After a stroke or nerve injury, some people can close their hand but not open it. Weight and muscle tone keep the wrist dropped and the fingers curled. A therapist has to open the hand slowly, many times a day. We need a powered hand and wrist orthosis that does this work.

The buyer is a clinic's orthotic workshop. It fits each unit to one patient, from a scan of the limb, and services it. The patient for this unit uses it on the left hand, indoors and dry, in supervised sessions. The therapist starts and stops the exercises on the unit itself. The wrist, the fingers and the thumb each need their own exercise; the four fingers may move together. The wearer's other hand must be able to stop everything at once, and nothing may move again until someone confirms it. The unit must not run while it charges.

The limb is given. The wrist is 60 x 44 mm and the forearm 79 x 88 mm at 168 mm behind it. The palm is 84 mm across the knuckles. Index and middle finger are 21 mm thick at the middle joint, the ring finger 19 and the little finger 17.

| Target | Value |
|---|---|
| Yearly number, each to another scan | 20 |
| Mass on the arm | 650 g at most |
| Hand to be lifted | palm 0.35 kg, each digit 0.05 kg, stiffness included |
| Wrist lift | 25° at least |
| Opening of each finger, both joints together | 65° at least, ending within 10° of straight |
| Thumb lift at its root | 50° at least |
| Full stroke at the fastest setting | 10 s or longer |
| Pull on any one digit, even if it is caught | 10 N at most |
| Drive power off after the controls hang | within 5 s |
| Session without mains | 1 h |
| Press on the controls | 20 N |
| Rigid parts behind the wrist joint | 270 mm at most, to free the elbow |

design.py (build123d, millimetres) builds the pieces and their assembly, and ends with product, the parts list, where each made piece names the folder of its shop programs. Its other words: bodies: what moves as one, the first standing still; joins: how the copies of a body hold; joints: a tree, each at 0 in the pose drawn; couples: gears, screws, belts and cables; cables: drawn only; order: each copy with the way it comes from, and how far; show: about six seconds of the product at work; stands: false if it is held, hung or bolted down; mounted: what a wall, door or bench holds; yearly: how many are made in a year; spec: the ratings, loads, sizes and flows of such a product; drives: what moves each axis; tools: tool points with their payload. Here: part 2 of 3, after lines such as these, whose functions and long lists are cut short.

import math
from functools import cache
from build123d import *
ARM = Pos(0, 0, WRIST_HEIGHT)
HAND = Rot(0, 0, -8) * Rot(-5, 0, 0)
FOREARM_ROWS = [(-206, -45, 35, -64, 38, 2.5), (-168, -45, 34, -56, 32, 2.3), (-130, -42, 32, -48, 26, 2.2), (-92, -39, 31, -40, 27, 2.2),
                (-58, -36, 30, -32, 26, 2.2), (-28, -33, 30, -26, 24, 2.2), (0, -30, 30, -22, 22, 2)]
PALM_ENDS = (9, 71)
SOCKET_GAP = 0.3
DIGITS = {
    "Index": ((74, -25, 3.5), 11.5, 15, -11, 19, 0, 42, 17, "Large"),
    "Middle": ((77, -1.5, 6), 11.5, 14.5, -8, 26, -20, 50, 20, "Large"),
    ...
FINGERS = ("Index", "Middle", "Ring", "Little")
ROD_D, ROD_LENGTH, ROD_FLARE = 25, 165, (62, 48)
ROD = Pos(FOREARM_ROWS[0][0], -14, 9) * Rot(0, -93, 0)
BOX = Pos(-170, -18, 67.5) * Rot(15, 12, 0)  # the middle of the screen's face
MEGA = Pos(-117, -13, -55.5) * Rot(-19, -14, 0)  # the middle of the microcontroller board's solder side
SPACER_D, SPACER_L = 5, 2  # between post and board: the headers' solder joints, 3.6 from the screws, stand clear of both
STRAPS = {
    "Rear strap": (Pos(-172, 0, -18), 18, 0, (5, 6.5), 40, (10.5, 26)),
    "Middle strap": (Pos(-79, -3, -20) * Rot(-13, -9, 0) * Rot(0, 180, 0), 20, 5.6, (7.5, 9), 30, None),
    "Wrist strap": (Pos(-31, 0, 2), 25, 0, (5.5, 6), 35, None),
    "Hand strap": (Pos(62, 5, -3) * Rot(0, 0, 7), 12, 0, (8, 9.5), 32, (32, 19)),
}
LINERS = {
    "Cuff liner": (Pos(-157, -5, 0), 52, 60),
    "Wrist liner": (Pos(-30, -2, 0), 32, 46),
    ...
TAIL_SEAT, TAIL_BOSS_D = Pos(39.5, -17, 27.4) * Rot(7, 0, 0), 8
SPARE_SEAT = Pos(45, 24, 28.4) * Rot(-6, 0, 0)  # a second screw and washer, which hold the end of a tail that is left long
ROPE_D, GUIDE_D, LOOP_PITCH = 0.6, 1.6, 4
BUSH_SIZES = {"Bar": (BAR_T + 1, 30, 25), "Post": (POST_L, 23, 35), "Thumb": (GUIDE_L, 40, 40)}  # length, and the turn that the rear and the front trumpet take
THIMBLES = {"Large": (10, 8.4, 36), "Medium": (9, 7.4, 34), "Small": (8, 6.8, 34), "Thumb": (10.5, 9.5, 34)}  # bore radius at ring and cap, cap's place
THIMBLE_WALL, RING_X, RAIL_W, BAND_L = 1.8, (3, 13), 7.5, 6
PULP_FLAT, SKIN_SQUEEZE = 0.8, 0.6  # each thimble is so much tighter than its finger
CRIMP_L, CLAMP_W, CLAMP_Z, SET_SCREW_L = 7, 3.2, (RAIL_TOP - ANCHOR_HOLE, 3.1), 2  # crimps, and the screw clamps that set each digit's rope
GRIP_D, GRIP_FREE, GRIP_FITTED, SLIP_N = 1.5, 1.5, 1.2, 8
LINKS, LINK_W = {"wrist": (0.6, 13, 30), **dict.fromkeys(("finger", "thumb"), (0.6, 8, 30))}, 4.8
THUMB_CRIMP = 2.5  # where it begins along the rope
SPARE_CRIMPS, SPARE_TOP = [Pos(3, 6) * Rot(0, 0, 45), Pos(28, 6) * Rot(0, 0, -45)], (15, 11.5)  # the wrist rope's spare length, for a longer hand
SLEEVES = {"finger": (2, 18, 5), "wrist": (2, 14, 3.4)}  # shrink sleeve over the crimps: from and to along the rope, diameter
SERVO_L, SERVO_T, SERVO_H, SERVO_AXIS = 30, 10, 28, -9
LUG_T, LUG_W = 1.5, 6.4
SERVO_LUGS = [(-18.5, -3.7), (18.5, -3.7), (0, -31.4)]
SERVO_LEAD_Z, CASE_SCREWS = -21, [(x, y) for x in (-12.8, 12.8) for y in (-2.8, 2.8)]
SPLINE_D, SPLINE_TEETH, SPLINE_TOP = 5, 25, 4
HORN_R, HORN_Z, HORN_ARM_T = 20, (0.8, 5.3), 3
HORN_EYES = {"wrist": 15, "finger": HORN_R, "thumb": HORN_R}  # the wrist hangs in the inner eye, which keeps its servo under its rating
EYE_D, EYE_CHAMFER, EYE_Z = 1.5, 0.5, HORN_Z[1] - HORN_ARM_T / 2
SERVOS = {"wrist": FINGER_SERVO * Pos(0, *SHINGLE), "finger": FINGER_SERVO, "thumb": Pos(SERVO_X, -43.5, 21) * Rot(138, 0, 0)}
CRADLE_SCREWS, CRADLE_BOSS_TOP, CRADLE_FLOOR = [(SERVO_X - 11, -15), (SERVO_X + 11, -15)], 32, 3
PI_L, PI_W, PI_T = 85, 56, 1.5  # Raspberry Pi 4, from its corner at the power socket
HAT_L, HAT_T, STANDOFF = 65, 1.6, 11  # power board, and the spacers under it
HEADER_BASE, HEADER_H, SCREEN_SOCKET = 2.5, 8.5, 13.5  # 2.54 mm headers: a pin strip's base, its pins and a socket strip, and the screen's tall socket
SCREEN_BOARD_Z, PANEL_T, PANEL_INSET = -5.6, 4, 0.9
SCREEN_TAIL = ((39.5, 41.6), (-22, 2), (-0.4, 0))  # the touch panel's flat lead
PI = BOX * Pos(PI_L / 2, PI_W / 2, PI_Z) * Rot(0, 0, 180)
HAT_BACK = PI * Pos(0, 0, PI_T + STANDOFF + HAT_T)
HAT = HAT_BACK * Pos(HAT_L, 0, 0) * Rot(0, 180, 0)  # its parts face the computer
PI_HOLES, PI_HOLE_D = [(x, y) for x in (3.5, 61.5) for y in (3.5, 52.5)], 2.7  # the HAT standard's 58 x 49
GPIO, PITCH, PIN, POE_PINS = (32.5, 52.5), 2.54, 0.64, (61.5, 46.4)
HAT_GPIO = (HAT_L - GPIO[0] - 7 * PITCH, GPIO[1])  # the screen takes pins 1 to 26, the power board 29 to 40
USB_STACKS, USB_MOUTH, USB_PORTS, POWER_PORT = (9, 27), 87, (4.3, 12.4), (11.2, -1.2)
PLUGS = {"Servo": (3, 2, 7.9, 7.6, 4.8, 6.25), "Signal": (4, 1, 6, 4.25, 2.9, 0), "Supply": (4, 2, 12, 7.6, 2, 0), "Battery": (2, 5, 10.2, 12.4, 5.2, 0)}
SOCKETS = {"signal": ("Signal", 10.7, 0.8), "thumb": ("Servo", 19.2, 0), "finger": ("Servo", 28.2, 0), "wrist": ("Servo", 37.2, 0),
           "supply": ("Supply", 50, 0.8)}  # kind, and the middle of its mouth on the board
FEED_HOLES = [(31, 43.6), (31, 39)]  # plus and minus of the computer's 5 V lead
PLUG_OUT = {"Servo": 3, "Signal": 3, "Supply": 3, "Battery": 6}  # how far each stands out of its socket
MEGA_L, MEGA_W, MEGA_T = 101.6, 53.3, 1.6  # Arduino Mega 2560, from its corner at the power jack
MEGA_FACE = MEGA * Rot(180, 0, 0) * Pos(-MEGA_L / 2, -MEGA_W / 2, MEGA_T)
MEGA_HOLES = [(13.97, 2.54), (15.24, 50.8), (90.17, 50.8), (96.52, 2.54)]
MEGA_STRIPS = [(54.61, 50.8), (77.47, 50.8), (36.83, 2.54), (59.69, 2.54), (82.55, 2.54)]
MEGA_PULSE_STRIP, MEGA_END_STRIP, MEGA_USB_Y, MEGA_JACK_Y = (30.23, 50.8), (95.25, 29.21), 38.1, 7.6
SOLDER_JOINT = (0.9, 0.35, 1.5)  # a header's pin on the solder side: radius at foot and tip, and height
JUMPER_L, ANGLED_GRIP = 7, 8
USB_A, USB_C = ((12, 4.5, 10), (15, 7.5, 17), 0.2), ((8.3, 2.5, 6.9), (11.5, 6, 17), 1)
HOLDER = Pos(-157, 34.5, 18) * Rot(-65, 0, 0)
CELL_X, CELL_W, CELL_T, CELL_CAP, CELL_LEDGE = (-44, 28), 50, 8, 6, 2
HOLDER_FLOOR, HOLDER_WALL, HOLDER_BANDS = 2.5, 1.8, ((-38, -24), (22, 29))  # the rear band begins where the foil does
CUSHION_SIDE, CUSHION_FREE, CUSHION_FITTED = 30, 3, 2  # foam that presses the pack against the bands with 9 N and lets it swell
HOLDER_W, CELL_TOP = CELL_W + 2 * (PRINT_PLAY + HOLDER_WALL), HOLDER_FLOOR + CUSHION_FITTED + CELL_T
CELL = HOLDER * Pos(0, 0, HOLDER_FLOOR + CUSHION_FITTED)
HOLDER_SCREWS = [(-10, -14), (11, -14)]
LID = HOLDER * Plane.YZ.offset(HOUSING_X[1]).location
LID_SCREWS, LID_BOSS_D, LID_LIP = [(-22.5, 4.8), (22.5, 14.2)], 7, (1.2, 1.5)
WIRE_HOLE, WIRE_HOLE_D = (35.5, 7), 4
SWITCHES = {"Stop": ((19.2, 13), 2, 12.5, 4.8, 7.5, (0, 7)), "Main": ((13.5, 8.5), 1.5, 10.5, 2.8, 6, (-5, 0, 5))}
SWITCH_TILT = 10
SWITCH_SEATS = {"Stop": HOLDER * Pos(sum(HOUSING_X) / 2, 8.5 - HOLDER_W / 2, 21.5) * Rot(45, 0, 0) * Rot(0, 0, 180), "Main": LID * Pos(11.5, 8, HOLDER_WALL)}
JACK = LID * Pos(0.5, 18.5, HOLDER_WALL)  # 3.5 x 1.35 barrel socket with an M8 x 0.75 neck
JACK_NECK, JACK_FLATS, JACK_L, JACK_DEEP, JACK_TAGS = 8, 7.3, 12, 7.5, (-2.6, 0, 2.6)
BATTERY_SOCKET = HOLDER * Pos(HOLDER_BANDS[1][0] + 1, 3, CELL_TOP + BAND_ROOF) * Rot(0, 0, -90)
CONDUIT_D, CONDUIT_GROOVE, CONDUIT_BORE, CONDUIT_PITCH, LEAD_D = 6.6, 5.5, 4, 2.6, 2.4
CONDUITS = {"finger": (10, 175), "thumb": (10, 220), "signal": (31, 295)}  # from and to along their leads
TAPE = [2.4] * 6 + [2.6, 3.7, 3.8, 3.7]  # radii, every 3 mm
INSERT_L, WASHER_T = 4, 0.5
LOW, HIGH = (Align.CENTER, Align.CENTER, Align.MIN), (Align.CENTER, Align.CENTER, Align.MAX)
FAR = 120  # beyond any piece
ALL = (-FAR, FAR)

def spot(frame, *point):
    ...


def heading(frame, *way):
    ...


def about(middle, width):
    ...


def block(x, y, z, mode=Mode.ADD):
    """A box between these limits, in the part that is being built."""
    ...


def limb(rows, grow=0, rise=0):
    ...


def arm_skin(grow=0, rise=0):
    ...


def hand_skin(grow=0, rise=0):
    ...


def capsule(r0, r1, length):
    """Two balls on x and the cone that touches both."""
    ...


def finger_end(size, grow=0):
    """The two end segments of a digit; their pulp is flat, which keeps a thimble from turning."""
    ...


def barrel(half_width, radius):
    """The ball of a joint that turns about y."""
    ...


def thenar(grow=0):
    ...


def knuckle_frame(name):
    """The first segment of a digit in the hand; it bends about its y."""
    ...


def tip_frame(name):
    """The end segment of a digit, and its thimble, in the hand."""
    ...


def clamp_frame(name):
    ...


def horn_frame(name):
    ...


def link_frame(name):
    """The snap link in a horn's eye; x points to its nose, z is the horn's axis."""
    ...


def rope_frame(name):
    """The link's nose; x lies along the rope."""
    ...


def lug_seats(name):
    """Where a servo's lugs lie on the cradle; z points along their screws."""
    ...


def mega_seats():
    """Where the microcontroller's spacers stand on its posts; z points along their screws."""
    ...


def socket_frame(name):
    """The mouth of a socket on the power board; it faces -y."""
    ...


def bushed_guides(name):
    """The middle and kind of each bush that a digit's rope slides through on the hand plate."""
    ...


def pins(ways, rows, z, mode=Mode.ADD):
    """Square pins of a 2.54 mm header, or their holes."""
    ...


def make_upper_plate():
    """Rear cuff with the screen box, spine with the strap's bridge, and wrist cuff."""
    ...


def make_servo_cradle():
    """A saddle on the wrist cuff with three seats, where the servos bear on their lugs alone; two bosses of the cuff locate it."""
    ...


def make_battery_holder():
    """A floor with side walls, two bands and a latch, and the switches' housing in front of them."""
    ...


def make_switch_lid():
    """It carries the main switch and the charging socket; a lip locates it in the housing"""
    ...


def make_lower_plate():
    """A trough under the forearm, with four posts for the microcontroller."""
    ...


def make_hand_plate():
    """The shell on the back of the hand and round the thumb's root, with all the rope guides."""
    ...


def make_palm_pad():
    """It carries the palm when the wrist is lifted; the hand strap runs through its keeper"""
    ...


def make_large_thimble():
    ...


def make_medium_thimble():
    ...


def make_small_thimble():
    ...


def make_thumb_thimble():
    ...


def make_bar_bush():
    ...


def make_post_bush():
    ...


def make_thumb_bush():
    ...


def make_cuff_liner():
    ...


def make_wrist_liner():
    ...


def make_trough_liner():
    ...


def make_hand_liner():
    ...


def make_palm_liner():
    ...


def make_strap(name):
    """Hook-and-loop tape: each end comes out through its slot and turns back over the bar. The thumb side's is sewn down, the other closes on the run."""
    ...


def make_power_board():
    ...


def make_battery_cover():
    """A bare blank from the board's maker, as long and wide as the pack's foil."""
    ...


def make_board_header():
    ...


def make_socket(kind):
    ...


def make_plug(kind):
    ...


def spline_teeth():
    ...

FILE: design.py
def make_servo_case():
    with BuildPart() as case:
        Box(SERVO_L, SERVO_T, SERVO_H, align=HIGH)
        fillet(case.edges().filter_by(Axis.Z), 1)
        chamfer(case.faces().sort_by(Axis.Z)[-1].edges(), 0.4)
        with BuildSketch(Plane.XY.offset(-8.5), Plane.XY.offset(-16.5)):  # seams between gear case, middle and motor case
            Rectangle(SERVO_L + 1, SERVO_T + 1)
            RectangleRounded(SERVO_L - 0.5, SERVO_T - 0.5, 0.8, mode=Mode.SUBTRACT)
        extrude(amount=0.3, mode=Mode.SUBTRACT)
        for y in about(0, SERVO_T):  # the motor's can shows in a slot on each side
            block(about(8, 3), about(y, 2), (-25, -11.5), Mode.SUBTRACT)
        with Locations((8, 0, -18)):
            Cylinder(SERVO_T / 2 - 0.2, 15)
        with BuildSketch(Plane.XZ):
            with Locations((0, SERVO_LUGS[0][1])):
                RectangleRounded(2 * SERVO_LUGS[1][0] + LUG_W, LUG_W, 2)
            with Locations((0, SERVO_LUGS[2][1] + 2)):
                SlotCenterToCenter(4, LUG_W, rotation=90)
            with Locations(*SERVO_LUGS):
                Circle(1.1, mode=Mode.SUBTRACT)
        extrude(amount=LUG_T / 2, both=True)
        with Locations((SERVO_AXIS, 0, 0)):
            Cylinder(4, 0.5, align=LOW)
            Cylinder(SPLINE_D / 2 + 0.05, 4, mode=Mode.SUBTRACT)
        for face, turn, places in ((0, 0, CASE_SCREWS[2:]), (-SERVO_H, 180, CASE_SCREWS)):  # the case's sunk screws
            with Locations(*[Pos(x, y, face) * Rot(turn, 0, 0) for x, y in places]):
                Cylinder(1.3, 0.8, align=HIGH, mode=Mode.SUBTRACT)
                with Locations((0, 0, -0.2)):
                    Cylinder(1.1, 0.6, align=HIGH)
                    Box(1.4, 0.3, 0.8, mode=Mode.SUBTRACT)
                    Box(0.3, 1.4, 0.8, mode=Mode.SUBTRACT)
        with Locations((-SERVO_L / 2, 0, SERVO_LEAD_Z)):  # where the lead comes out
            Cylinder(1.9, 3, rotation=(0, 90, 0), mode=Mode.SUBTRACT)
    return case.part


def make_servo_output():
    with BuildPart() as output:
        with Locations((0, 0, -2)):
            Cylinder(SPLINE_D / 2, 2 + HORN_Z[0], align=LOW)
        with BuildSketch(Plane.XY.offset(HORN_Z[0])):
            Polygon(*spline_teeth(), align=None)
        extrude(amount=SPLINE_TOP - HORN_Z[0])
        with Locations((0, 0, SPLINE_TOP)):
            Cylinder(1.25, 5, align=HIGH, mode=Mode.SUBTRACT)
    return output.part


def make_horn():
    with BuildPart() as horn:
        with BuildSketch(Plane.XY.offset(HORN_Z[1])):
            Polygon((0, -4.4), (HORN_R, -2.6), (HORN_R, 2.6), (0, 4.4), align=None)
            with Locations((HORN_R, 0)):
                Circle(2.6)
        extrude(amount=-HORN_ARM_T)
        with Locations(*[(HORN_EYES[name], 0, EYE_Z) for name in ("wrist", "finger")]):
            Cylinder(EYE_D / 2, HORN_ARM_T, mode=Mode.SUBTRACT)
        chamfer(horn.edges().filter_by(GeomType.CIRCLE).filter_by(lambda e: e.radius < EYE_D), EYE_CHAMFER)
        with Locations((0, 0, HORN_Z[0])):
            Cylinder(4.5, HORN_Z[1] - HORN_Z[0], align=LOW)
        with BuildSketch():  # 25-tooth, 5 mm servo spline
            Polygon(*spline_teeth(), align=None)
        extrude(amount=SPLINE_TOP, mode=Mode.SUBTRACT)
        Cylinder(1.35, 20, mode=Mode.SUBTRACT)
    return horn.part


# ---------------------------------------------------------------- bought: computer and screen
def make_computer():
    with BuildPart() as board:
        with BuildSketch():
            RectangleRounded(PI_L, PI_W, 3, align=Align.MIN)
            with Locations(*PI_HOLES):
                Circle(PI_HOLE_D / 2, mode=Mode.SUBTRACT)
        extrude(amount=PI_T)
        for x, y, length, width, high in ((29.3, 32.5, 15, 15, 2.4), (45, 32.5, 10, 15, 1), (12, 42, 10.6, 13, 1.6), (59, 24, 8, 8, 1), (59, 38, 6, 6, 1),
                                          (4, 28, 2.6, 22, 5.5), (46.5, 11.5, 2.6, 22, 5.5), (54, 5, 7, 15, 6)):  # chips, ribbon sockets, audio jack
            block(about(x, length), about(y, width), (PI_T, PI_T + high))
        block((1.5, 13), about(PI_W / 2, 12.4), (-1.4, 0))  # card slot
        block((0, 12.5), about(PI_W / 2, 11), (-1.1, -0.3), Mode.SUBTRACT)
    return board.part


def make_memory_card():
    with BuildPart() as card:
        block((-2.5, 12.5), about(PI_W / 2, 11), (-1.1, -0.3))
    return card.part


def make_computer_header(ways):
    with BuildPart() as header:
        Box(ways * PITCH, 2 * PITCH, HEADER_BASE, align=LOW)
        pins(ways, 2, (HEADER_BASE, HEADER_H))
    return header.part


def make_usb_stack():
    with BuildPart() as stack:
        block((-17.3, 0), about(0, 13.4), (0, 16))
        for z in USB_PORTS:
            block((-9, 0), about(0, 12), about(z, 4.5), Mode.SUBTRACT)
    return stack.part


def make_network_socket():
    with BuildPart() as socket:
        block((-21.3, 0), about(0, 16), (0, 13.5))
        block((-14, 0), about(0, 11.8), (3, 10.5), Mode.SUBTRACT)
        block((-14, 0), about(0, 5), (1, 3), Mode.SUBTRACT)
    return socket.part


def make_small_port(width):
    """A USB-C or micro HDMI socket; its mouth faces -y."""
    with BuildPart() as port:
        with BuildSketch(Plane.XZ):
            RectangleRounded(width, 3.2, 1.2, align=(Align.CENTER, Align.MIN))
        extrude(amount=-7.4)
        with BuildSketch(Plane.XZ):
            with Locations((0, 1.6)):
                RectangleRounded(width - 0.7, 2.5, 1)
        extrude(amount=-6.4, mode=Mode.SUBTRACT)
    return port.part


def make_screen_board():
    x, y, _ = spot(BOX.inverse() * PI, GPIO[0] - 3.5 * PITCH, GPIO[1], 0)
    with BuildPart() as board:
        with BuildSketch(Plane.XY.offset(SCREEN_BOARD_Z)):
            RectangleRounded(PI_L, PI_W, 1)
        extrude(amount=-SCREEN_BOARD_Z - PANEL_T)
        with Locations((x, y, SCREEN_BOARD_Z - SCREEN_SOCKET)):
            Box(13 * PITCH, 2 * PITCH, SCREEN_SOCKET, align=LOW)
            pins(13, 2, (0, HEADER_H - HEADER_BASE), Mode.SUBTRACT)
    return board.part


def make_screen_frame():
    with BuildPart() as frame:
        Box(PI_L - 2 * PANEL_INSET, PI_W - 2 * PANEL_INSET, PANEL_T, align=HIGH)
        with Locations((-2.5, 0)):
            Box(76, 51, 1.2, align=HIGH, mode=Mode.SUBTRACT)
        block(*SCREEN_TAIL, Mode.SUBTRACT)
        with GridLocations(20, PI_W - 2 * PANEL_INSET, 4, 2):  # the frame's catches
            block(about(0, 4), about(0, 0.8), (-1.8, -0.8), Mode.SUBTRACT)
    return frame.part


def make_screen_tail():
    with BuildPart() as tail:
        block(*SCREEN_TAIL)
    return tail.part


def make_screen_glass():
    with BuildPart() as glass:
        with Locations((-2.5, 0)):
            Box(76, 51, 1.2, align=HIGH)
    return glass.part


# ---------------------------------------------------------------- bought: microcontroller, plugs, cell, switch
def make_microcontroller():
    with BuildPart() as board:
        with BuildSketch():
            Polygon((0, 0), (99.1, 0), (99.1, 1.3), (MEGA_L, 3.8), (MEGA_L, 38.1), (99.1, 40.6), (99.1, 51.8), (97.6, MEGA_W), (0, MEGA_W), align=None)
            with Locations(*MEGA_HOLES, (66.04, 7.62), (66.04, 35.56)):
                Circle(1.6, mode=Mode.SUBTRACT)
        extrude(amount=-MEGA_T)
        for x, y, length, width, high in ((52, 27, 14, 14, 1.2), (19, 36, 5, 5, 1), (8, 18, 6.5, 3.5, 1.7), (19, 26, 11, 4.5, 3.5), (76, 28, 6, 6, 3.5)):
            block(about(x, length), about(y, width), (0, high))  # controller, USB bridge, regulator, crystal, reset button
        with Locations((18.5, 9.5), (25.5, 9.5)):
            Cylinder(3.15, 5.8, align=LOW)
        for places, across, along in ((MEGA_STRIPS, 8, 1), ([MEGA_PULSE_STRIP], 10, 1), ([MEGA_END_STRIP], 2, 18)):
            with Locations(*[Pos(x, y, -MEGA_T) * Rot(180, 0, 0) for x, y in places]), GridLocations(PITCH, PITCH, across, along):
                Cone(*SOLDER_JOINT, align=LOW)
    return board.part


def make_socket_strip(ways, rows):
    with BuildPart() as strip:
        Box(ways * PITCH, rows * PITCH, HEADER_H, align=LOW)
        pins(ways, rows, (HEADER_H - 6, HEADER_H), Mode.SUBTRACT)
        with GridLocations(PITCH, rows * PITCH, ways - 1, 2):
            block(about(0, 0.5), about(0, 0.4), (3, HEADER_H), Mode.SUBTRACT)
    return strip.part


def make_power_jack():
    with BuildPart() as jack:
        block((-2, 1.5), about(0, 9), (0, 11))
        block((1.5, 11.5), about(0, 9), (0, 6.5))
        with Locations(Pos(-2, 0, 6.5) * Rot(0, 90, 0)):
            Cylinder(4, 13.5, align=LOW)
            Cylinder(3.15, 9, align=LOW, mode=Mode.SUBTRACT)
            Cylinder(1, 9, align=LOW)
    return jack.part


def make_jumper_plug():
    with BuildPart() as plug:
        Box(4 * PITCH, PITCH, JUMPER_L, align=LOW)
        pins(4, 1, (-6, 0))
    return plug.part


def make_usb_plug(nose, grip, corner):
    """Nose and grip are width, height and length; the nose points along +y."""
    with BuildPart() as plug:
        with BuildSketch(Plane.XZ):
            RectangleRounded(*grip[:2], 2)
        extrude(amount=grip[2])
        with BuildSketch(Plane.XZ):
            RectangleRounded(*nose[:2], corner)
        extrude(amount=-nose[2])
        with Locations(Pos(0, -grip[2], 0) * Rot(90, 0, 0)):
            Cone(2.7, 2.1, 5, align=LOW)
    return plug.part


def make_angled_plug():
    """USB-C; its lead leaves along +x."""
    nose, (width, height, _), corner = USB_C
    with BuildPart() as plug:
        with BuildSketch(Plane.XZ):
            RectangleRounded(width, height, 2)
        extrude(amount=ANGLED_GRIP)
        with BuildSketch(Plane.XZ):
            RectangleRounded(*nose[:2], corner)
        extrude(amount=-nose[2])
        with Locations(Pos(width / 2 - 1, -ANGLED_GRIP / 2, 0) * Rot(0, 90, 0)):
            Cone(2.5, 2, 4, align=LOW)
    return plug.part


def make_cushion():
    with BuildPart() as cushion:
        Box(CUSHION_SIDE, CUSHION_SIDE, CUSHION_FREE, align=LOW)
        chamfer(cushion.edges().group_by(Axis.Z)[-1].sort_by(Axis.X)[0], 2)  # skived where the pack runs on
    return cushion.part


def make_cell():
    with BuildPart() as cell:
        block((CELL_X[0] + CELL_CAP, CELL_X[1]), about(0, CELL_W), (0, CELL_T))
        fillet(cell.edges().filter_by(Axis.X), 2.4)
        block((CELL_X[0], CELL_X[0] + CELL_CAP), about(0, CELL_W - 6), (0, CELL_LEDGE))  # the ledge that the protection board lies on
    return cell.part


def make_cell_protection():
    with BuildPart() as cap:
        block((CELL_X[0], CELL_X[0] + CELL_CAP), about(0, CELL_W - 1), (CELL_LEDGE, CELL_T - 0.5))
        fillet(cap.faces().sort_by(Axis.X)[0].edges(), 1)
    return cap.part


def make_switch_housing(name):
    (length, width), rim, depth, tab_w, tab_l, tabs = SWITCHES[name]
    with BuildPart() as housing:
        Box(length + rim, width + 2, rim, align=LOW)
        fillet(housing.edges().filter_by(Axis.Z), 1)
        Box(length - 0.3, width - 0.3, depth, align=HIGH)
        with BuildSketch(Plane.XZ):  # snap wedges
            Polygon((length / 2 - 0.2, -0.8), (length / 2 + 0.55, -2.9), (length / 2 - 0.2, -0.65 * depth), align=None)
            mirror(about=Plane.YZ)
        extrude(amount=0.22 * width, both=True)
        block(about(0, length - 2.3), about(0, width - 1.7), (-4.5, rim), Mode.SUBTRACT)
        with Locations((0, 0, rim / 2)):
            Cylinder(0.65, width - 0.8, rotation=(90, 0, 0), mode=Mode.SUBTRACT)
        for x in tabs:
            block(about(x, 0.8), about(0, tab_w), (-depth - tab_l, -depth))
    return housing.part


def make_switch_rocker(name):
    (length, width), rim = SWITCHES[name][:2]
    r, top = length / 2 - 1.3, rim / 2 + 0.3
    end = top + r * math.tan(math.radians(SWITCH_TILT))
    with BuildPart() as rocker:
        with BuildSketch(Plane.XZ):
            Circle(r)
            Polygon((0, top), (-r, end), (-r, -2), (r, -2), (r, end), align=None, mode=Mode.INTERSECT)
        extrude(amount=width / 2 - 1, both=True)
        Cylinder(0.6, width - 0.9, rotation=(90, 0, 0))
    return rocker.part


def make_charging_socket():
    with BuildPart() as socket:
        Cylinder(JACK_NECK / 2, JACK_L, align=HIGH)
        Box(JACK_NECK, JACK_FLATS, 2 * JACK_L, mode=Mode.INTERSECT)
        Cylinder(5.1, 1.5, align=LOW)
        chamfer(socket.edges().group_by(Axis.Z)[-1], 0.5)
        with Locations((0, 0, -JACK_DEEP)):
            Cylinder(1.95, JACK_L, align=LOW, mode=Mode.SUBTRACT)
            Cylinder(0.65, JACK_DEEP + 0.5, align=LOW)
        for y in JACK_TAGS:
            block(about(0, 1.6), about(y, 0.3), (-JACK_L - 5, -JACK_L))
    return socket.part


def make_charging_nut():
    with BuildPart() as nut:
        with BuildSketch():
            RegularPolygon(5, 6, major_radius=False)
            Circle(JACK_NECK / 2, mode=Mode.SUBTRACT)
        extrude(amount=-2)
    return nut.part


# ---------------------------------------------------------------- bought: fasteners, rope fittings, conduit
def make_screw(d, length, head_d, head_h, drive):
    with BuildPart() as screw:
        Cylinder(head_d / 2, head_h, align=LOW)
        fillet(screw.edges().sort_by(Axis.Z)[-1], head_h * (0.1 if drive == "cap" else 0.55))
        Cylinder(d / 2, length, align=HIGH)
        with BuildSketch(Plane.XY.offset(head_h)):
            if drive == "cross":
                Rectangle(1.1 * d, 0.25 * d)
                Rectangle(0.25 * d, 1.1 * d)
            else:
                RegularPolygon(0.35 * d, 6, major_radius=False)
        extrude(amount=-0.6 * head_h, mode=Mode.SUBTRACT)
    return screw.part


def make_countersunk_screw():
    with BuildPart() as screw:
        Cone(1.5, 3.36, 1.86, align=HIGH)
        Cylinder(1.5, 6, align=HIGH)
        with BuildSketch():
            RegularPolygon(1, 6, major_radius=False)
        extrude(amount=-1.3, mode=Mode.SUBTRACT)
    return screw.part


def make_insert(d):
    with BuildPart() as insert:
        Cylinder((d + 1) / 2, INSERT_L, align=HIGH)
        Cylinder(d / 2, INSERT_L, align=HIGH, mode=Mode.SUBTRACT)
    return insert.part


def make_standoff(height):
    with BuildPart() as standoff:
        with BuildSketch():
            RegularPolygon(2.5, 6, major_radius=False)
        extrude(amount=height)
        Cylinder(1.25, 6, align=HIGH)
        with Locations((0, 0, height)):
            Cylinder(1.25, 5.5, align=HIGH, mode=Mode.SUBTRACT)
    return standoff.part


def make_spacer():
    with BuildPart() as spacer:
        Cylinder(SPACER_D / 2, SPACER_L, align=LOW)
        chamfer(spacer.edges().filter_by(GeomType.CIRCLE), 0.2)
        Cylinder(1.35, SPACER_L, align=LOW, mode=Mode.SUBTRACT)
    return spacer.part


def make_crimp():
    """An oval sleeve on both strands of a rope's loop."""
    with BuildPart() as crimp:
        with BuildSketch(Plane.YZ):
            SlotOverall(2.8, 2)
            SlotOverall(2 * ROPE_D + 0.2, ROPE_D + 0.1, mode=Mode.SUBTRACT)
        extrude(amount=CRIMP_L / 2, both=True)
    return crimp.part


def make_rope_clamp():
    """A digit's rope runs straight through its bore, under the plug and the set screw."""
    with BuildPart() as clamp:
        block(about(0, CRIMP_L), about(0, CLAMP_W), CLAMP_Z)
        fillet(clamp.edges().filter_by(Axis.X), 0.5)
        Cylinder(ROPE_D / 2 + 0.1, CRIMP_L, rotation=(0, 90, 0), mode=Mode.SUBTRACT)
        with Locations((0, 0, -ROPE_D / 2)):
            Cylinder(1, 5, align=LOW, mode=Mode.SUBTRACT)
    return clamp.part


def make_clamp_plug():
    with BuildPart() as plug:
        Cylinder(GRIP_D / 2, GRIP_FREE, align=LOW)
    return plug.part


def make_set_screw():
    with BuildPart() as screw:
        Cylinder(1, SET_SCREW_L, align=HIGH)
        chamfer(screw.edges().group_by(Axis.Z)[0], 0.25)
        with BuildSketch():
            RegularPolygon(0.45, 6, major_radius=False)
        extrude(amount=-0.8, mode=Mode.SUBTRACT)
    return screw.part


def make_washer():
    with BuildPart() as washer:
        Cylinder(3, WASHER_T, align=LOW)
        Cylinder(1.35, WASHER_T, align=LOW, mode=Mode.SUBTRACT)
    return washer.part


def make_snap_link(channel):
    """One turn of spring wire. Its ends lap, and spring apart; the horn's eye goes on over the inner end and round the bow, which bears on its front."""
    d, length, _ = LINKS[channel]
    half, lap, tip = LINK_W / 2, LINK_W / 2 + d + 0.05, length - 3.5
    bow = EYE_D / 2 + math.sqrt((half - d / 2) ** 2 - (HORN_ARM_T / 2 - EYE_CHAMFER) ** 2) - 0.03
    with BuildPart() as link:
        with BuildLine(Plane.XZ):
            Line((tip, half), (bow, half))
            ThreePointArc((bow, half), (bow - half, 0), (bow, -half))
            FilletPolyline((bow, -half), (length - 2, -half), (length, -1), (length, 1), (length - 2.5, lap), (bow - 1, lap), radius=0.9)
        with BuildSketch(Plane.YZ.offset(tip)):
            with Locations((0, half)):
                Circle(d / 2)
        sweep()
    return link.part


def make_sleeve(channel):
    start, end, d = SLEEVES[channel]
    with BuildPart() as sleeve:
        with BuildSketch():
            Polygon((start, 1.2), (start, 0.4 * d), (start + 3, d / 2), (end - 8, d / 2), (end, 0.4 * d), (end, 1.2), align=None)
        revolve(axis=Axis.X)
    return sleeve.part


def hose(lead, start, step, radii, bore):
    """A tube along a lead, with these outer radii at even steps."""
    path, planes, across = lead_path(lead), [], Vector(0.6, 0, 0.8)
    for s in (start - 0.5, *(start + k * step for k in range(len(radii))), start + (len(radii) - 1) * step + 0.5):
        way = path % (s / path.length)
        across = (across - way * across.dot(way)).normalized()
        planes.append(Plane(path @ (s / path.length), x_dir=across, z_dir=way))
    with BuildPart() as tube:
        add(Solid.make_loft([Wire.make_circle(r, plane) for r, plane in zip(radii, planes[1:])], ruled=True))
        add(Solid.make_loft([Wire.make_circle(bore / 2, plane) for plane in planes[:-2:3] + planes[-1:]]), mode=Mode.SUBTRACT)
    return tube.part


def make_conduit(lead):
    start, end = CONDUITS[lead]
    return hose(lead, start, CONDUIT_PITCH / 2, [(CONDUIT_D, CONDUIT_GROOVE)[k % 2] / 2 for k in range(int(2 * (end - start) / CONDUIT_PITCH))], CONDUIT_BORE)


def make_tape():
    return hose("signal", CONDUITS["signal"][0] - 3 * (len(TAPE) - 1), 3, TAPE, LEAD_D + 0.6)


def wrist_ball(grow=0):
    _, _, half_width, _, radius, _ = FOREARM_ROWS[-1]
    return barrel(half_width - 0.4 + grow, radius - 0.4 + grow)


def make_forearm():
    with BuildPart() as arm:
        add(arm_skin())
        add(wrist_ball())
        add(ROD * make_stand_rod(), mode=Mode.SUBTRACT)
    return arm.part


def make_stand_rod():
    with BuildPart() as rod:
        with Locations((0, 0, -30)):
            Cylinder(ROD_D / 2, ROD_LENGTH + 30, align=LOW)
        Cone(ROD_FLARE[0] / 2 - 4, ROD_D / 2, ROD_FLARE[1], align=LOW)
    return rod.part


def make_palm():
    with BuildPart() as palm:
        add(hand_skin())
        add(thenar())
        with BuildSketch(Plane.XZ) as side:
            with Locations((PALM_ENDS[0], -40)):
                Rectangle(PALM_ENDS[1] - PALM_ENDS[0], 63, align=Align.MIN)
            fillet(side.vertices().group_by(Axis.X)[-1], 7)
        extrude(amount=FAR, both=True, mode=Mode.INTERSECT)
        add(HAND.inverse() * wrist_ball(SOCKET_GAP), mode=Mode.SUBTRACT)
        for name in FINGERS:
            knuckle, wide, high, spread = DIGITS[name][:4]
            add(Pos(knuckle) * Rot(0, 0, spread) * barrel(wide + SOCKET_GAP, high + SOCKET_GAP), mode=Mode.SUBTRACT)
        with Locations(knuckle_frame("Thumb") * Rot(0, 90, 0)):
            Sphere(DIGITS["Thumb"][2] + SOCKET_GAP, mode=Mode.SUBTRACT)
            with Locations((0, 0, -3)):
                Cylinder(14, 30, align=LOW, mode=Mode.SUBTRACT)
    return palm.part


def make_phalanx(name):
    _, wide, high, _, _, _, length, _, size = DIGITS[name]
    end = THIMBLES[size][0] - SOCKET_GAP
    if wide == high:
        return capsule(high, end, length)
    turns = [math.radians(a) for a in (84, 66, 44, 22)]
    blend = [(k / 7, (1 - math.cos(k * math.pi / 7)) / 2) for k in range(8)]
    rows = [(-high * math.sin(t), wide * math.cos(t), high * math.cos(t)) for t in turns]
    rows += [(length * f, wide + (end - wide) * s, high + (end - high) * s) for f, s in blend]
    rows += [(length + end * math.sin(t), end * math.cos(t), end * math.cos(t)) for t in reversed(turns)]
    return limb([(x, -a, a, -b, b, 2) for x, a, b in rows])


def make_fingertip(size):
    """As its thimble squeezes it: the skin swells between ring and cap."""
    with BuildPart() as swelling:
        add(finger_end(size, SKIN_SQUEEZE))
        block((RING_X[1], THIMBLES[size][2]), ALL, (-FAR, 1), Mode.INTERSECT)
    with BuildPart() as tip:
        add([finger_end(size), swelling.part])
        block((-FAR, RING_X[0] + 2), ALL, ALL, Mode.SUBTRACT)
        Sphere(THIMBLES[size][0] - 0.1, rotation=(0, 90, 0), mode=Mode.SUBTRACT)
    return tip.part


# ---------------------------------------------------------------- places of the small pieces
ON_HAND = ARM * HAND
ROCKER_PIVOTS = {name: seat * Pos(0, 0, SWITCHES[name][1] / 2) for name, seat in SWITCH_SEATS.items()}
PI_TOP = PI * Pos(0, 0, PI_T)
PI_USB = PI_TOP * Pos(USB_MOUTH + 1, USB_STACKS[0], USB_PORTS[0]) * Rot(0, 0, 90)
PI_FEED = PI_TOP * Pos(*POWER_PORT) * Pos(0, -0.5, 1.6)
MEGA_USB = MEGA_FACE * Pos(-1, MEGA_USB_Y, 0) * Rot(0, 0, -90)
JUMPER = MEGA_FACE * Pos(*MEGA_PULSE_STRIP, HEADER_H)
LUG_SEATS = [s for name in SERVOS for s in lug_seats(name)]
CRADLE_SEATS = [Pos(x, y, CRADLE_BOSS_TOP) for x, y in CRADLE_SCREWS]
HOLDER_SEATS = [HOLDER * Pos(p) for p in HOLDER_SCREWS]
LID_SEATS = [LID * Pos(p) for p in LID_SCREWS]
WASHER_SEATS = [TAIL_SEAT * Pos(0, 0, ROPE_D), SPARE_SEAT]
BOARD_SEATS = [HAT_BACK * Pos(p) for p in PI_HOLES] + [s * Pos(0, 0, HOLDER_WALL) for s in LID_SEATS]


def servo_end(name):
    return SERVOS[name] * Pos(-SERVO_L / 2, 0, SERVO_LEAD_Z) * Rot(0, -90, 0)


def plug_end(name, across=0):
    kind, frame = ("Battery", BATTERY_SOCKET) if name == "battery" else (SOCKETS[name][0], socket_frame(name))
    return frame * Pos(across, -PLUG_OUT[kind], PLUGS[kind][4] / 2) * Rot(90, 0, 0)


def usb_end(frame, plug):
    return frame * Pos(0, -plug[1][2] - 5, 0) * Rot(90, 0, 0)


def cell_end(across):
    return CELL * Pos(CELL_X[0], across, (CELL_LEDGE + CELL_T) / 2) * Rot(0, -90, 0)


def tab(name, number):
    _, _, depth, _, length, places = SWITCHES[name]
    return spot(SWITCH_SEATS[name], places[number], 0, -depth - length)


def battery_cup(across):
    return spot(BATTERY_SOCKET, across, PLUGS["Battery"][3], PLUGS["Battery"][4] / 2)


def in_holder(*points):
    return [spot(HOLDER, *p) for p in points]


def battery_lead(side):
    """From the pack's rear end, back over its face to the plug."""
    y = 3 + 2.5 * side
    return cell_end(y), in_holder((-51, y, 12.5), (-49, y, 18), (-38, y, 19), (-15, y, 16), (5, y, 17)), plug_end("battery", -2.5 * side)


def feed_lead(number):
    """From the power board, out between the video sockets, to the computer's plug."""
    x, y = FEED_HOLES[number]
    across, plug = HAT_L - x + 1.6 * number - 2, PI_FEED * Pos(USB_C[1][0] / 2 + 3, 0.75 - 1.5 * number - ANGLED_GRIP / 2, 0) * Rot(0, 90, 0)
    points = [(across, y - 4, 6), (across, 24, 4.5), (across, 6, 3.2), (across - 0.7, -1.5 - 0.7 * number, 1.8), (27.5, -4.9 - 1.5 * number, 1.6)]
    return HAT * Pos(x, y, HAT_T), [spot(PI_TOP, *p) for p in points], plug


HARNESS = HOLDER * Pos(WIRE_HOLE[0], -15, 4.5) * Rot(90, 0, 0)  # where the supply lead's four cores part
CORE_D, WIRE_D, SERVO_CORES = 1.1, 1.4, ["#5a3420 plastic", "red plastic", "#e0a020 plastic"]  # ground, rail, pulse

# Lead: where it starts, points on its way, where it ends (z points out of each end), diameter and finishes of its cores
LEADS = {
    "finger": (servo_end("finger"), [(-55, 15, 35.5), (-67, 27, 35), (-76, 45, 35), (-86, 63, 34), (-103, 73, 31), (-123, 73, 29), (-143, 66, 30), (-159, 54, 37), (-167, 43, 51),
               (-168, 31, 62)], plug_end("finger"), CORE_D, SERVO_CORES),
    "thumb": (servo_end("thumb"), [(-53, -27, 39), (-60, -14, 43), (-65, 2, 45), (-72, 20, 43), (-80, 42, 42), (-88, 62, 42), (-104, 75, 39), (-126, 78, 35), (-149, 71, 35),
              (-167, 58, 41), (-176, 45, 54), (-177, 31, 64)], plug_end("thumb"), CORE_D, SERVO_CORES),
    "wrist": (servo_end("wrist"), [(-55, 26, 45), (-69, 23, 56), (-85, 25, 64.5), (-101, 27, 66), (-116, 32, 62.5), (-131, 37, 57.5), (-145, 37, 54), (-155, 32, 55), (-158.5, 25, 60)],
              plug_end("wrist"), 3.6, ["black plastic"]),
    "signal": (JUMPER * Pos(0, 0, JUMPER_L), [(-127.5, -45, -78.5), (-115, -41, -81), (-104, -32, -80), (-95, -20, -79), (-86, -4, -77), (-82, 18, -68),
               (-83, 38, -54), (-92, 53, -37), (-108, 63, -19), (-130, 69, -2), (-154, 70, 13), (-175, 63, 30), (-186, 50, 49), (-186, 33, 65)],
               plug_end("signal"), LEAD_D, ["black plastic"]),
    "usb": (usb_end(PI_USB, USB_A), [(-268, -2, 68), (-300, 1, 48), (-329, 3, 24), (-358, 3, -4), (-373, -3, -30), (-350, -15, -54), (-303, -22, -65), (-243, -27, -75)],
            usb_end(MEGA_USB * Pos(0, -0.5, 1.6), USB_C), 3.2, ["white plastic"]),
    "battery minus": (*battery_lead(-1), 1.6, ["black plastic"]),
    "battery plus": (*battery_lead(1), 1.6, ["red plastic"]),
    "supply": (HARNESS, in_holder((WIRE_HOLE[0], -HOLDER_W / 2, WIRE_HOLE[1]), (32, -33, 8), (24, -36.5, 10), (16, -39.5, 10.5)), plug_end("supply"), WIRE_D, ["black plastic"] * 4),
    "feed plus": (*feed_lead(0), WIRE_D, ["red plastic"]),
    "feed minus": (*feed_lead(1), WIRE_D, ["black plastic"]),
}
# Wires inside the switches' housing, soldered at both ends: their points and finish
WIRES = {
    "pack to main switch": ([battery_cup(-2.5), *in_holder((37.5, 7, 16.5), (38, 10.5, 12)), tab("Main", 1)], "red plastic"),
    "main switch to charging socket": ([tab("Main", 2), *in_holder((39.5, 16.5, 12), (41, 12, 16.5), (40, 5, 18.5)), spot(JACK, 0, JACK_TAGS[1], -JACK_L - 5)], "red plastic"),
    "pack to charging socket": ([battery_cup(2.5), *in_holder((37.5, 0.5, 17)), spot(JACK, 0, JACK_TAGS[0], -JACK_L - 5)], "black plastic"),
    "main switch to supply lead": ([tab("Main", 0), *in_holder((38.8, 3.5, 6), (38.3, -4, 3.2), (37, -10, 3.2)), spot(HARNESS, 0.7, -0.7, 0)], "black plastic"),
    "supply lead to stop switch": ([tab("Stop", 0), *in_holder((41.5, -6, 4.8), (38, -10.5, 5.2)), spot(HARNESS, 0.7, 0.7, 0)], "black plastic"),
    "stop switch to supply lead": ([tab("Stop", 1), *in_holder((35, -6, 5), (35, -10, 5)), spot(HARNESS, -0.7, 0.7, 0)], "black plastic"),
    "pack to supply lead": ([battery_cup(2.5), *in_holder((37, 0.5, 14), (34.5, 0.5, 8), (33, -4, 3.5), (33.5, -10, 3.2)), spot(HARNESS, -0.7, -0.7, 0)], "black plastic"),
}


@cache
def lead_path(name):
    start, points, end = LEADS[name][:3]
    return Edge.make_spline([start.position, *map(Vector, points), end.position], [heading(start, 0, 0, 1), heading(end, 0, 0, -1)], scale=False)


if __name__ == "__main__":
    case, output, horn, crimp = make_servo_case(), make_servo_output(), make_horn(), make_crimp()
    lug_screw, horn_screw, board_screw = make_screw(2, 5, 4, 1.6, "cross"), make_screw(2.5, 5, 4.7, 1.4, "button"), make_screw(2.5, 6, 4.5, 2.5, "cap")
    insert_2, insert_25, insert_3 = make_insert(2), make_insert(2.5), make_insert(3)
    strip, servo_socket, servo_plug = make_socket_strip(8, 1), make_socket("Servo"), make_plug("Servo")
    assembly = Compound(children=[
        ARM * make_upper_plate(),  # Upper plate-1
        ARM * make_servo_cradle(),  # Servo cradle-1
        ARM * HOLDER * make_battery_holder(),  # Battery holder-1
        ARM * LID * make_switch_lid(),  # Switch lid-1
        ARM * MEGA * make_lower_plate(),  # Lower plate-1
        ON_HAND * make_hand_plate(),  # Hand plate-1
        ON_HAND * make_palm_pad(),  # Palm pad-1
        *[ON_HAND * tip_frame(n) * make_large_thimble() for n in FINGERS[:2]],  # Large thimble
        ON_HAND * tip_frame("Ring") * make_medium_thimble(),  # Medium thimble-1
        ON_HAND * tip_frame("Little") * make_small_thimble(),  # Small thimble-1
        ON_HAND * tip_frame("Thumb") * make_thumb_thimble(),  # Thumb thimble-1
        ARM * LINERS["Cuff liner"][0] * make_cuff_liner(),  # Cuff liner-1
        ARM * LINERS["Wrist liner"][0] * make_wrist_liner(),  # Wrist liner-1
        ARM * LINERS["Trough liner"][0] * make_trough_liner(),  # Trough liner-1
        ON_HAND * LINERS["Hand liner"][0] * make_hand_liner(),  # Hand liner-1
        ON_HAND * LINERS["Palm liner"][0] * make_palm_liner(),  # Palm liner-1
        ARM * STRAPS["Rear strap"][0] * make_strap("Rear strap"),  # Rear strap-1
        ARM * STRAPS["Middle strap"][0] * make_strap("Middle strap"),  # Middle strap-1
        ARM * STRAPS["Wrist strap"][0] * make_strap("Wrist strap"),  # Wrist strap-1
        ON_HAND * STRAPS["Hand strap"][0] * make_strap("Hand strap"),  # Hand strap-1
        *[ARM * frame * case for frame in SERVOS.values()],  # Servo case
        *[ARM * horn_frame(n) * output for n in SERVOS],  # Servo output
        *[ARM * horn_frame(n) * horn for n in SERVOS],  # Horn
        *[ARM * horn_frame(n) * Pos(0, 0, HORN_Z[1]) * horn_screw for n in SERVOS],  # Horn screw
        *[ARM * s * insert_2 for s in LUG_SEATS],  # Insert M2
        *[ARM * s * Pos(0, 0, LUG_T) * lug_screw for s in LUG_SEATS],  # Lug screw
        *[ARM * s * insert_3 for s in CRADLE_SEATS + HOLDER_SEATS],  # Insert M3
        *[ARM * s * Pos(0, 0, CRADLE_FLOOR) * make_screw(3, 6, 5.7, 1.65, "button") for s in CRADLE_SEATS],  # Cradle screw
        *[ARM * s * Pos(0, 0, HOLDER_FLOOR - 0.2) * make_countersunk_screw() for s in HOLDER_SEATS],  # Holder screw
        *[ARM * s * insert_25 for s in [PI * Pos(p) for p in PI_HOLES] + mega_seats() + LID_SEATS + [HAND * TAIL_SEAT, HAND * SPARE_SEAT]],  # Board insert
        *[ARM * s * board_screw for s in BOARD_SEATS],  # Board screw
        *[ARM * s * make_spacer() for s in mega_seats()],  # Spacer
        *[ARM * MEGA_FACE * Pos(p) * make_screw(2.5, 8, 4.5, 2.5, "cap") for p in MEGA_HOLES],  # Microcontroller screw
        *[ARM * PI_TOP * Pos(p) * make_standoff(STANDOFF) for p in PI_HOLES],  # Standoff
        ARM * PI * make_computer(),  # Computer-1
        ARM * PI * make_memory_card(),  # Memory card-1
        ARM * PI_TOP * Pos(GPIO) * make_computer_header(20),  # Computer header-1
        ARM * PI_TOP * Pos(POE_PINS) * make_computer_header(2),  # Computer small header-1
        *[ARM * PI_TOP * Pos(USB_MOUTH, y) * make_usb_stack() for y in USB_STACKS],  # Computer USB socket
        ARM * PI_TOP * Pos(USB_MOUTH, 45.75) * make_network_socket(),  # Computer network socket-1
        ARM * PI_TOP * Pos(POWER_PORT) * make_small_port(9),  # Computer power socket-1
        *[ARM * PI_TOP * Pos(x, -1.2) * make_small_port(7) for x in (26, 39.5)],  # Computer video socket
        ARM * HAT * make_power_board(),  # Power board-1
        ARM * HAT * Pos(*HAT_GPIO, HAT_T) * make_board_header(),  # Board header-1
        *[ARM * socket_frame(n) * servo_socket for n in SERVOS],  # Servo socket
        *[ARM * socket_frame(n) * servo_plug for n in SERVOS],  # Servo plug
        ARM * socket_frame("signal") * make_socket("Signal"),  # Signal socket-1
        ARM * socket_frame("signal") * make_plug("Signal"),  # Signal plug-1
        ARM * socket_frame("supply") * make_socket("Supply"),  # Supply socket-1
        ARM * socket_frame("supply") * make_plug("Supply"),  # Supply plug-1
        ARM * BATTERY_SOCKET * make_socket("Battery"),  # Battery socket-1
        ARM * BATTERY_SOCKET * make_plug("Battery"),  # Battery plug-1
        ARM * PI_FEED * make_angled_plug(),  # Feed plug-1
        ARM * BOX * make_screen_board(),  # Screen board-1
        ARM * BOX * make_screen_frame(),  # Screen frame-1
        ARM * BOX * make_screen_glass(),  # Screen glass-1
        ARM * BOX * make_screen_tail(),  # Screen tail-1
        ARM * MEGA_FACE * make_microcontroller(),  # Microcontroller-1
        *[ARM * MEGA_FACE * Pos(p) * strip for p in MEGA_STRIPS],  # Socket strip
        ARM * MEGA_FACE * Pos(MEGA_PULSE_STRIP) * make_socket_strip(10, 1),  # Pulse socket strip-1
        ARM * MEGA_FACE * Pos(MEGA_END_STRIP) * Rot(0, 0, 90) * make_socket_strip(18, 2),  # End socket strip-1
        ARM * MEGA_FACE * Pos(0, MEGA_JACK_Y) * make_power_jack(),  # Microcontroller jack-1
        ARM * MEGA_USB * make_small_port(9),  # Microcontroller USB socket-1
        ARM * JUMPER * make_jumper_plug(),  # Pulse plug-1
        ARM * PI_USB * make_usb_plug(*USB_A),  # USB-A plug-1
        ARM * MEGA_USB * Pos(0, -0.5, 1.6) * make_usb_plug(*USB_C),  # USB-C plug-1
        ARM * HOLDER * Pos(1, 0, HOLDER_FLOOR) * make_cushion(),  # Battery cushion-1
        ARM * CELL * make_cell(),  # Battery-1
        ARM * CELL * make_cell_protection(),  # Battery protection-1
        ARM * CELL * Pos(0, 0, CELL_T) * make_battery_cover(),  # Battery cover-1
        ARM * SWITCH_SEATS["Stop"] * make_switch_housing("Stop"),  # Stop switch-1
        ARM * ROCKER_PIVOTS["Stop"] * Rot(0, SWITCH_TILT, 0) * make_switch_rocker("Stop"),  # Stop switch rocker-1
        ARM * SWITCH_SEATS["Main"] * make_switch_housing("Main"),  # Main switch-1
        ARM * ROCKER_PIVOTS["Main"] * Rot(0, SWITCH_TILT, 0) * make_switch_rocker("Main"),  # Main switch rocker-1
        ARM * JACK * make_charging_socket(),  # Charging socket-1
        ARM * JACK * Pos(0, 0, -HOLDER_WALL) * make_charging_nut(),  # Charging socket nut-1
        *[ON_HAND * clamp_frame(n) * make_rope_clamp() for n in DIGITS],  # Rope clamp
        *[ON_HAND * clamp_frame(n) * Pos(0, 0, ROPE_D / 2) * make_clamp_plug() for n in DIGITS],  # Clamp plug
        *[ON_HAND * clamp_frame(n) * Pos(0, 0, ROPE_D / 2 + GRIP_FITTED + SET_SCREW_L) * make_set_screw() for n in DIGITS],  # Clamp screw
        *[ON_HAND * s * make_washer() for s in WASHER_SEATS],  # Tail washer
        *[ON_HAND * s * Pos(0, 0, WASHER_T) * make_screw(2.5, 5, 5, 2.1, "cross") for s in WASHER_SEATS],  # Tail screw
        *[ON_HAND * bushed_guides(n)[0][0] * make_bar_bush() for n in FINGERS],  # Bar bush
        *[ON_HAND * bushed_guides(n)[1][0] * make_post_bush() for n in FINGERS],  # Post bush
        ON_HAND * bushed_guides("Thumb")[0][0] * make_thumb_bush(),  # Thumb bush-1
        ARM * rope_frame("thumb") * Pos(THUMB_CRIMP + CRIMP_L / 2, 0, 0) * crimp,  # Crimp-1
        ARM * rope_frame("wrist") * SPARE_CRIMPS[0] * crimp,  # Crimp-2
        ARM * rope_frame("wrist") * SPARE_CRIMPS[1] * crimp,  # Crimp-3
        ARM * link_frame("wrist") * make_snap_link("wrist"),  # Snap link-1
        *[ARM * link_frame(n) * make_snap_link("finger") for n in ("finger", "thumb")],  # Digit snap link
        ARM * rope_frame("finger") * make_sleeve("finger"),  # Finger rope sleeve-1
        ARM * rope_frame("wrist") * make_sleeve("wrist"),  # Wrist rope sleeve-1
        ARM * make_conduit("finger"),  # Finger conduit-1
        ARM * make_conduit("thumb"),  # Thumb conduit-1
        ARM * make_conduit("signal"),  # Signal conduit-1
        ARM * make_tape(),  # Tape-1
        ARM * make_forearm(),  # Forearm-1
        ARM * ROD * make_stand_rod(),  # Stand rod-1
        ON_HAND * make_palm(),  # Palm-1
        ON_HAND * knuckle_frame("Index") * make_phalanx("Index"),  # Index finger-1
        ON_HAND * knuckle_frame("Middle") * make_phalanx("Middle"),  # Middle finger-1
        ON_HAND * knuckle_frame("Ring") * make_phalanx("Ring"),  # Ring finger-1
        ON_HAND * knuckle_frame("Little") * make_phalanx("Little"),  # Little finger-1
        ON_HAND * knuckle_frame("Thumb") * make_phalanx("Thumb"),  # Thumb-1
        *[ON_HAND * tip_frame(n) * make_fingertip("Large") for n in FINGERS[:2]],  # Large fingertip
        ON_HAND * tip_frame("Ring") * make_fingertip("Medium"),  # Medium fingertip-1
        ON_HAND * tip_frame("Little") * make_fingertip("Small"),  # Small fingertip-1
        ON_HAND * tip_frame("Thumb") * make_fingertip("Thumb"),  # Thumb tip-1
    ])

# ---------------------------------------------------------------- the product's data
def copies(name, count, first=1):
    return [f"{name}-{k}" for k in range(first, first + count)]


def one(*names):
    return [f"{name}-1" for name in names]


def made(name, material, finish, **more):
    return {name: {"folder": name.lower().replace(" ", "_"), "material": material, "finish": finish, **more}}


def part_of(unit, material, finish, grams, **more):
    return {"bought": unit, "material": material, "finish": finish, "grams": grams, **more}


def thread(d, pitch, z0, z1, male=False):
    return {"male": male, "d": d, "pitch": pitch, "from": [0, 0, z0], "to": [0, 0, z1]}


def standoff(height, material, finish, grams):
    return part_of(f"male-female hexagon standoff M2.5 x {height} + 6, 5 across flats, {material}", material, finish, grams,
                   threads=[thread(2.5, 0.45, 0, -6, True), thread(2.5, 0.45, height, height - 5.5)])


def flesh(grams):
    return part_of(DISPLAY_ARM, "silicone", "#e9e4d8 plastic", grams, prop=True)


SERVO = "slim digital servo KST X10 mini, 6 to 8.4 V, 0.49 N m, 1.2 A, steel gears, ball bearings, potentiometer"
COMPUTER = "single-board computer Raspberry Pi 4, 5 V 1 A"
SCREEN = "3.5 inch touchscreen module, 5 V 0.2 A"
CONTROLLER = "microcontroller board of the Mega 2560 pattern with USB-C, 5 V 0.1 A"
BATTERY = "lithium polymer pouch pack 7.4 V 1.6 Ah, 6 A, with protection and balancing board and thermistor"
STOP_ROCKER = "snap-in stop rocker switch 21 x 15, red, 1-pole, 10 A"
MAIN_ROCKER = "miniature snap-in rocker switch, 1-pole changeover, 6 A at 12 V"
CHARGING_SOCKET = "panel socket for a 3.5 x 1.35 barrel plug, with its nut, 12 V 1 A"
DISPLAY_ARM = "jointed display forearm and left hand on its rod, in place of the wearer"
USB_LEAD = "USB lead A to C, 0.5 m"
PRINTED = ("Upper plate", "Servo cradle", "Battery holder", "Switch lid", "Lower plate", "Hand plate", "Palm pad",
           "Large thimble", "Medium thimble", "Small thimble", "Thumb thimble")
pieces = {
    **{k: v for name in PRINTED for k, v in made(name, "PA12", "#1e1f21 plastic").items()},
    **{k: v for name in LINERS for k, v in made(name, "felt", "black felt").items()},
    **{k: v for kind in BUSH_SIZES for k, v in made(f"{kind} bush", "PTFE", "black plastic", set=True).items()},
    **made("Power board", "FR4", "green"),
    **made("Battery cover", "FR4", "green"),
    **{name: part_of(f"hook-and-loop strap {STRAPS[name][1]} mm", "fabric", "black fabric", 3) for name in STRAPS},
    "Servo case": part_of(SERVO, "aluminium", "aluminium", 21),
    "Servo output": part_of(SERVO, "steel", "steel", 0.6, threads=[thread(2.5, 0.45, SPLINE_TOP, SPLINE_TOP - 5)]),
    "Horn": part_of(SERVO, "PA6", "white plastic", 0.7),
    "Horn screw": {"bought": "ISO7380 M2.5x5", "finish": "blackened steel"},  # this, the lug screws and the clamp screws have a locking patch
    "Lug screw": {"bought": "ISO7045 M2x5"},
    "Cradle screw": {"bought": "ISO7380 M3x6", "finish": "blackened steel"},
    "Holder screw": {"bought": "ISO10642 M3x6"},
    "Board screw": {"bought": "ISO4762 M2.5x6"},
    "Microcontroller screw": {"bought": "ISO4762 M2.5x8"},
    "Spacer": part_of(f"round spacer M2.5 x {SPACER_L}, bore 2.7, outside {SPACER_D}, nylon", "PA6", "black plastic", 0.03),
    "Insert M2": {"bought": "INSERT M2x4"},
    "Board insert": {"bought": "INSERT M2.5x4"},
    "Insert M3": {"bought": "INSERT M3x4"},
    "Clamp screw": {"bought": f"ISO4026 M2x{SET_SCREW_L}"},
    "Tail screw": {"bought": "ISO7045 M2.5x5"},
    "Tail washer": {"bought": "ISO7089 M2.5"},
    "Standoff": standoff(STANDOFF, "brass", "brass", 1.9),
    "Computer": part_of(COMPUTER, "FR4", "#1d6b3c plastic", 25),
    "Computer header": part_of(COMPUTER, "PBT", "black plastic", 3),
    "Computer small header": part_of(COMPUTER, "PBT", "black plastic", 0.3),
    "Computer USB socket": part_of(COMPUTER, "steel", "steel", 5),
    "Computer network socket": part_of(COMPUTER, "steel", "steel", 6),
    "Computer power socket": part_of(COMPUTER, "steel", "steel", 0.8),
    "Computer video socket": part_of(COMPUTER, "steel", "steel", 0.6),
    "Memory card": part_of("microSD card", "ABS", "white plastic", 0.3),
    "Board header": part_of("socket strip 2 x 6, 2.54 mm pitch, 8.5 high", "PBT", "black plastic", 1.2),
    **{f"{kind} {half}": part_of(f"{series} {half}, {PLUGS[kind][0]} ways, {amps} A", "PA6", f"{colour} plastic", grams)
       for kind, series, amps, colour, grams in (("Servo", "JST PH", 2, "white", 0.3), ("Signal", "JST SH", 1, "white", 0.3), ("Supply", "Molex Pico-Lock 2.0", 6, "black", 0.3),
                                                 ("Battery", "Amass XT30", 15, "red", 1)) for half in ("socket", "plug")},
    "Feed plug": part_of("angled USB-C plug on a two-core power lead, 3 A", "PVC", "black plastic", 2),
    "Screen board": part_of(SCREEN, "FR4", "#1c3f7a plastic", 18),
    "Screen frame": part_of(SCREEN, "steel", "steel", 22),
    "Screen glass": part_of(SCREEN, "glass", "#6f7d84 plastic", 11),
    "Screen tail": part_of(SCREEN, "polyimide", "#c88a28 plastic", 0.1),
    "Microcontroller": part_of(CONTROLLER, "FR4", "#4a5078 plastic", 23),
    "Socket strip": part_of(CONTROLLER, "PBT", "#b4b4b8 plastic", 1),
    "Pulse socket strip": part_of(CONTROLLER, "PBT", "#b4b4b8 plastic", 1.2),
    "End socket strip": part_of(CONTROLLER, "PBT", "#b4b4b8 plastic", 4),
    "Microcontroller jack": part_of(CONTROLLER, "PBT", "black plastic", 1.5),
    "Microcontroller USB socket": part_of(CONTROLLER, "steel", "steel", 0.8),
    "Pulse plug": part_of("pin plug 1 x 4, 2.54 mm pitch", "PBT", "black plastic", 0.6),
    "USB-A plug": part_of(USB_LEAD, "PVC", "white plastic", 5),
    "USB-C plug": part_of(USB_LEAD, "PVC", "white plastic", 3),
    "Battery": part_of(BATTERY, "foil pouch, lithium polymer", "silver foil", 58),
    "Battery cushion": part_of(f"soft open-cell foam pad, 10 kPa at one third squeeze, adhesive on one side, {CUSHION_FREE} thick", "foam", "black foam", 0.3),
    "Battery protection": part_of(BATTERY, "circuit board under polyimide tape", "yellow tape", 3),
    "Stop switch": part_of(STOP_ROCKER, "pa66", "black plastic", 2.8),
    "Stop switch rocker": part_of(STOP_ROCKER, "pa66", "#a02018 plastic", 0.9),
    "Main switch": part_of(MAIN_ROCKER, "pa66", "black plastic", 1.4),
    "Main switch rocker": part_of(MAIN_ROCKER, "pa66", "black plastic", 0.5),
    "Charging socket": part_of(CHARGING_SOCKET, "PA6", "black plastic", 1, threads=[thread(JACK_NECK, 0.75, 0, -JACK_L, True)]),
    "Charging socket nut": part_of(CHARGING_SOCKET, "brass", "nickel", 0.6, threads=[thread(JACK_NECK, 0.75, 0, -2)]),
    "Crimp": part_of("oval crimp sleeve for 0.6 mm rope", "brass", "brass", 0.2),
    "Rope clamp": part_of(f"screw clamp for 0.6 mm rope, M2, set to slip at {SLIP_N} N", "brass", "brass", 0.7, threads=[thread(2, 0.4, CLAMP_Z[1], -ROPE_D / 2)]),
    "Clamp plug": part_of(f"polyurethane round cord {GRIP_D} x {GRIP_FREE}, 90 Shore A", "TPU", "black rubber", 0.003),
    **{name: part_of("round-bowed wire snap link {} x {}, opens at {} N".format(*LINKS[channel]), "stainless spring steel 301", "steel", grams)
       for name, channel, grams in (("Snap link", "wrist", 0.09), ("Digit snap link", "finger", 0.05))},
    "Finger rope sleeve": part_of("crimp in blue shrink sleeve", "PVC", "#2458a8 plastic", 0.4),
    "Wrist rope sleeve": part_of("crimp in black shrink sleeve", "PVC", "black plastic", 0.2),
    **{f"{lead.title()} conduit": part_of(f"slit corrugated conduit {CONDUIT_D} x {end - start}", "PA6", "#16171b plastic", round(0.012 * (end - start), 1), flexible=True)
       for lead, (start, end) in CONDUITS.items()},
    "Tape": part_of("insulating tape, wound on the lead", "PVC", "#17708a plastic", 0.5),
    "Forearm": flesh(950), "Palm": flesh(200),
    "Index finger": flesh(22), "Middle finger": flesh(25), "Ring finger": flesh(19), "Little finger": flesh(10), "Thumb": flesh(19),
    "Large fingertip": flesh(10), "Medium fingertip": flesh(8), "Small fingertip": flesh(6), "Thumb tip": flesh(11),
    "Stand rod": part_of(DISPLAY_ARM, "ABS", "black plastic", 90, prop=True),
}

SEGMENT = {"Index": "Index finger-1", "Middle": "Middle finger-1", "Ring": "Ring finger-1", "Little": "Little finger-1", "Thumb": "Thumb-1"}
TIP = dict(zip(DIGITS, copies("Large fingertip", 2) + one("Medium fingertip", "Small fingertip", "Thumb tip")))
THIMBLE = dict(zip(DIGITS, copies("Large thimble", 2) + one("Medium thimble", "Small thimble", "Thumb thimble")))
NUMBER = {name: k for k, name in enumerate(SERVOS, 1)}
BUSHES, TAIL_INSERTS = copies("Bar bush", 4) + copies("Post bush", 4) + one("Thumb bush"), copies("Board insert", 2, 11)
bodies = {
    "forearm": ["Upper plate-1"],
    **{f"{n} horn": [f"Servo output-{k}", f"Horn-{k}", f"Horn screw-{k}"] for n, k in NUMBER.items()},
    "hand": one("Palm", "Hand plate", "Palm pad", "Hand liner", "Palm liner", "Hand strap") + copies("Tail screw", 2) + copies("Tail washer", 2) + TAIL_INSERTS + BUSHES,
    "wrist link": ["Snap link-1", "Wrist rope sleeve-1", "Crimp-2", "Crimp-3"],
    "finger link": ["Digit snap link-1", "Finger rope sleeve-1"],
    "thumb link": ["Digit snap link-2", "Crimp-1"],
    **{n.lower(): [SEGMENT[n]] for n in DIGITS},
    **{f"{n.lower()} tip": [TIP[n], THIMBLE[n], f"Rope clamp-{k}", f"Clamp plug-{k}", f"Clamp screw-{k}"] for k, n in enumerate(DIGITS, 1)},
    **{f"{name.lower()} rocker": one(f"{name} switch rocker") for name in SWITCHES},
}

TRAVEL = {"wrist": 120, "finger": 95, "thumb": 75}  # of the 120 degrees that the servo has
RELEASE = {"wrist": 0, "finger": 50, "thumb": 20}  # degrees that each horn can give back from where it stands
# Degrees of each joint for one of its horn: the horns draw 26 (wrist), 24 to 29 (fingers) and 21 mm (thumb) of rope in their travel.
# A horn is a crank, so these are means: the wrist's has a lever of 6 to 15 mm, lifts 6, 14, 22 and 29 degrees at 30, 60, 90 and 120, and asks 0.14 N m at most
# Released, each finger bends 75 to 90 degrees in all; any further, and its rope would ride on the knuckles.
# The wearer's joints share a rope's stroke by their stiffness; each finger ends straight. The ropes only lift; weight and muscle tone bend the joints again
# The digits' bare ropes cross the free wrist, and its lift slackens them by up to 22 mm, so wrist and digits are exercised in turn, the wrist with the digits' horns at mid travel.
# The hand is worked palm down: its weight keeps the wrist down against 10 N on the finger ropes, and the servo's rating gives 7.5 N at its full lever.
LINK_RATIO = {"wrist": -1.04, "finger": -0.95, "thumb": -0.82}
WRIST_RATIO = 0.24
DIGIT_RATIOS = {"Index": (0.4, 0.38), "Middle": (0.46, 0.44), "Ring": (0.52, 0.33), "Little": (0.4, 0.46), "Thumb": (0.76, 0.1)}  # knuckle, second joint
RATED, PEAK = 0.15, 0.49  # N m: what the servo bears without a rest (an estimate, three tenths of stall), and its stall on a full pack
ROPE_PULL = {"wrist": 30, "finger": 35, "thumb": 47}  # N: the wrist's link opens under a spasm; the digits' servos at stall, which is more than their links bear
ROPE_SPEED = 1.8  # mm/s, the fastest of the three therapy speeds
DIGIT_KG, PALM_KG = 0.05, 0.35  # the wearer's digit with its stiffness, and the palm; estimates


def hinge(name, on, moves, frame, axis, **more):
    return {"name": name, "type": "hinge", "on": on, "moves": moves, "at": frame.position, "axis": heading(frame, *axis), **more}
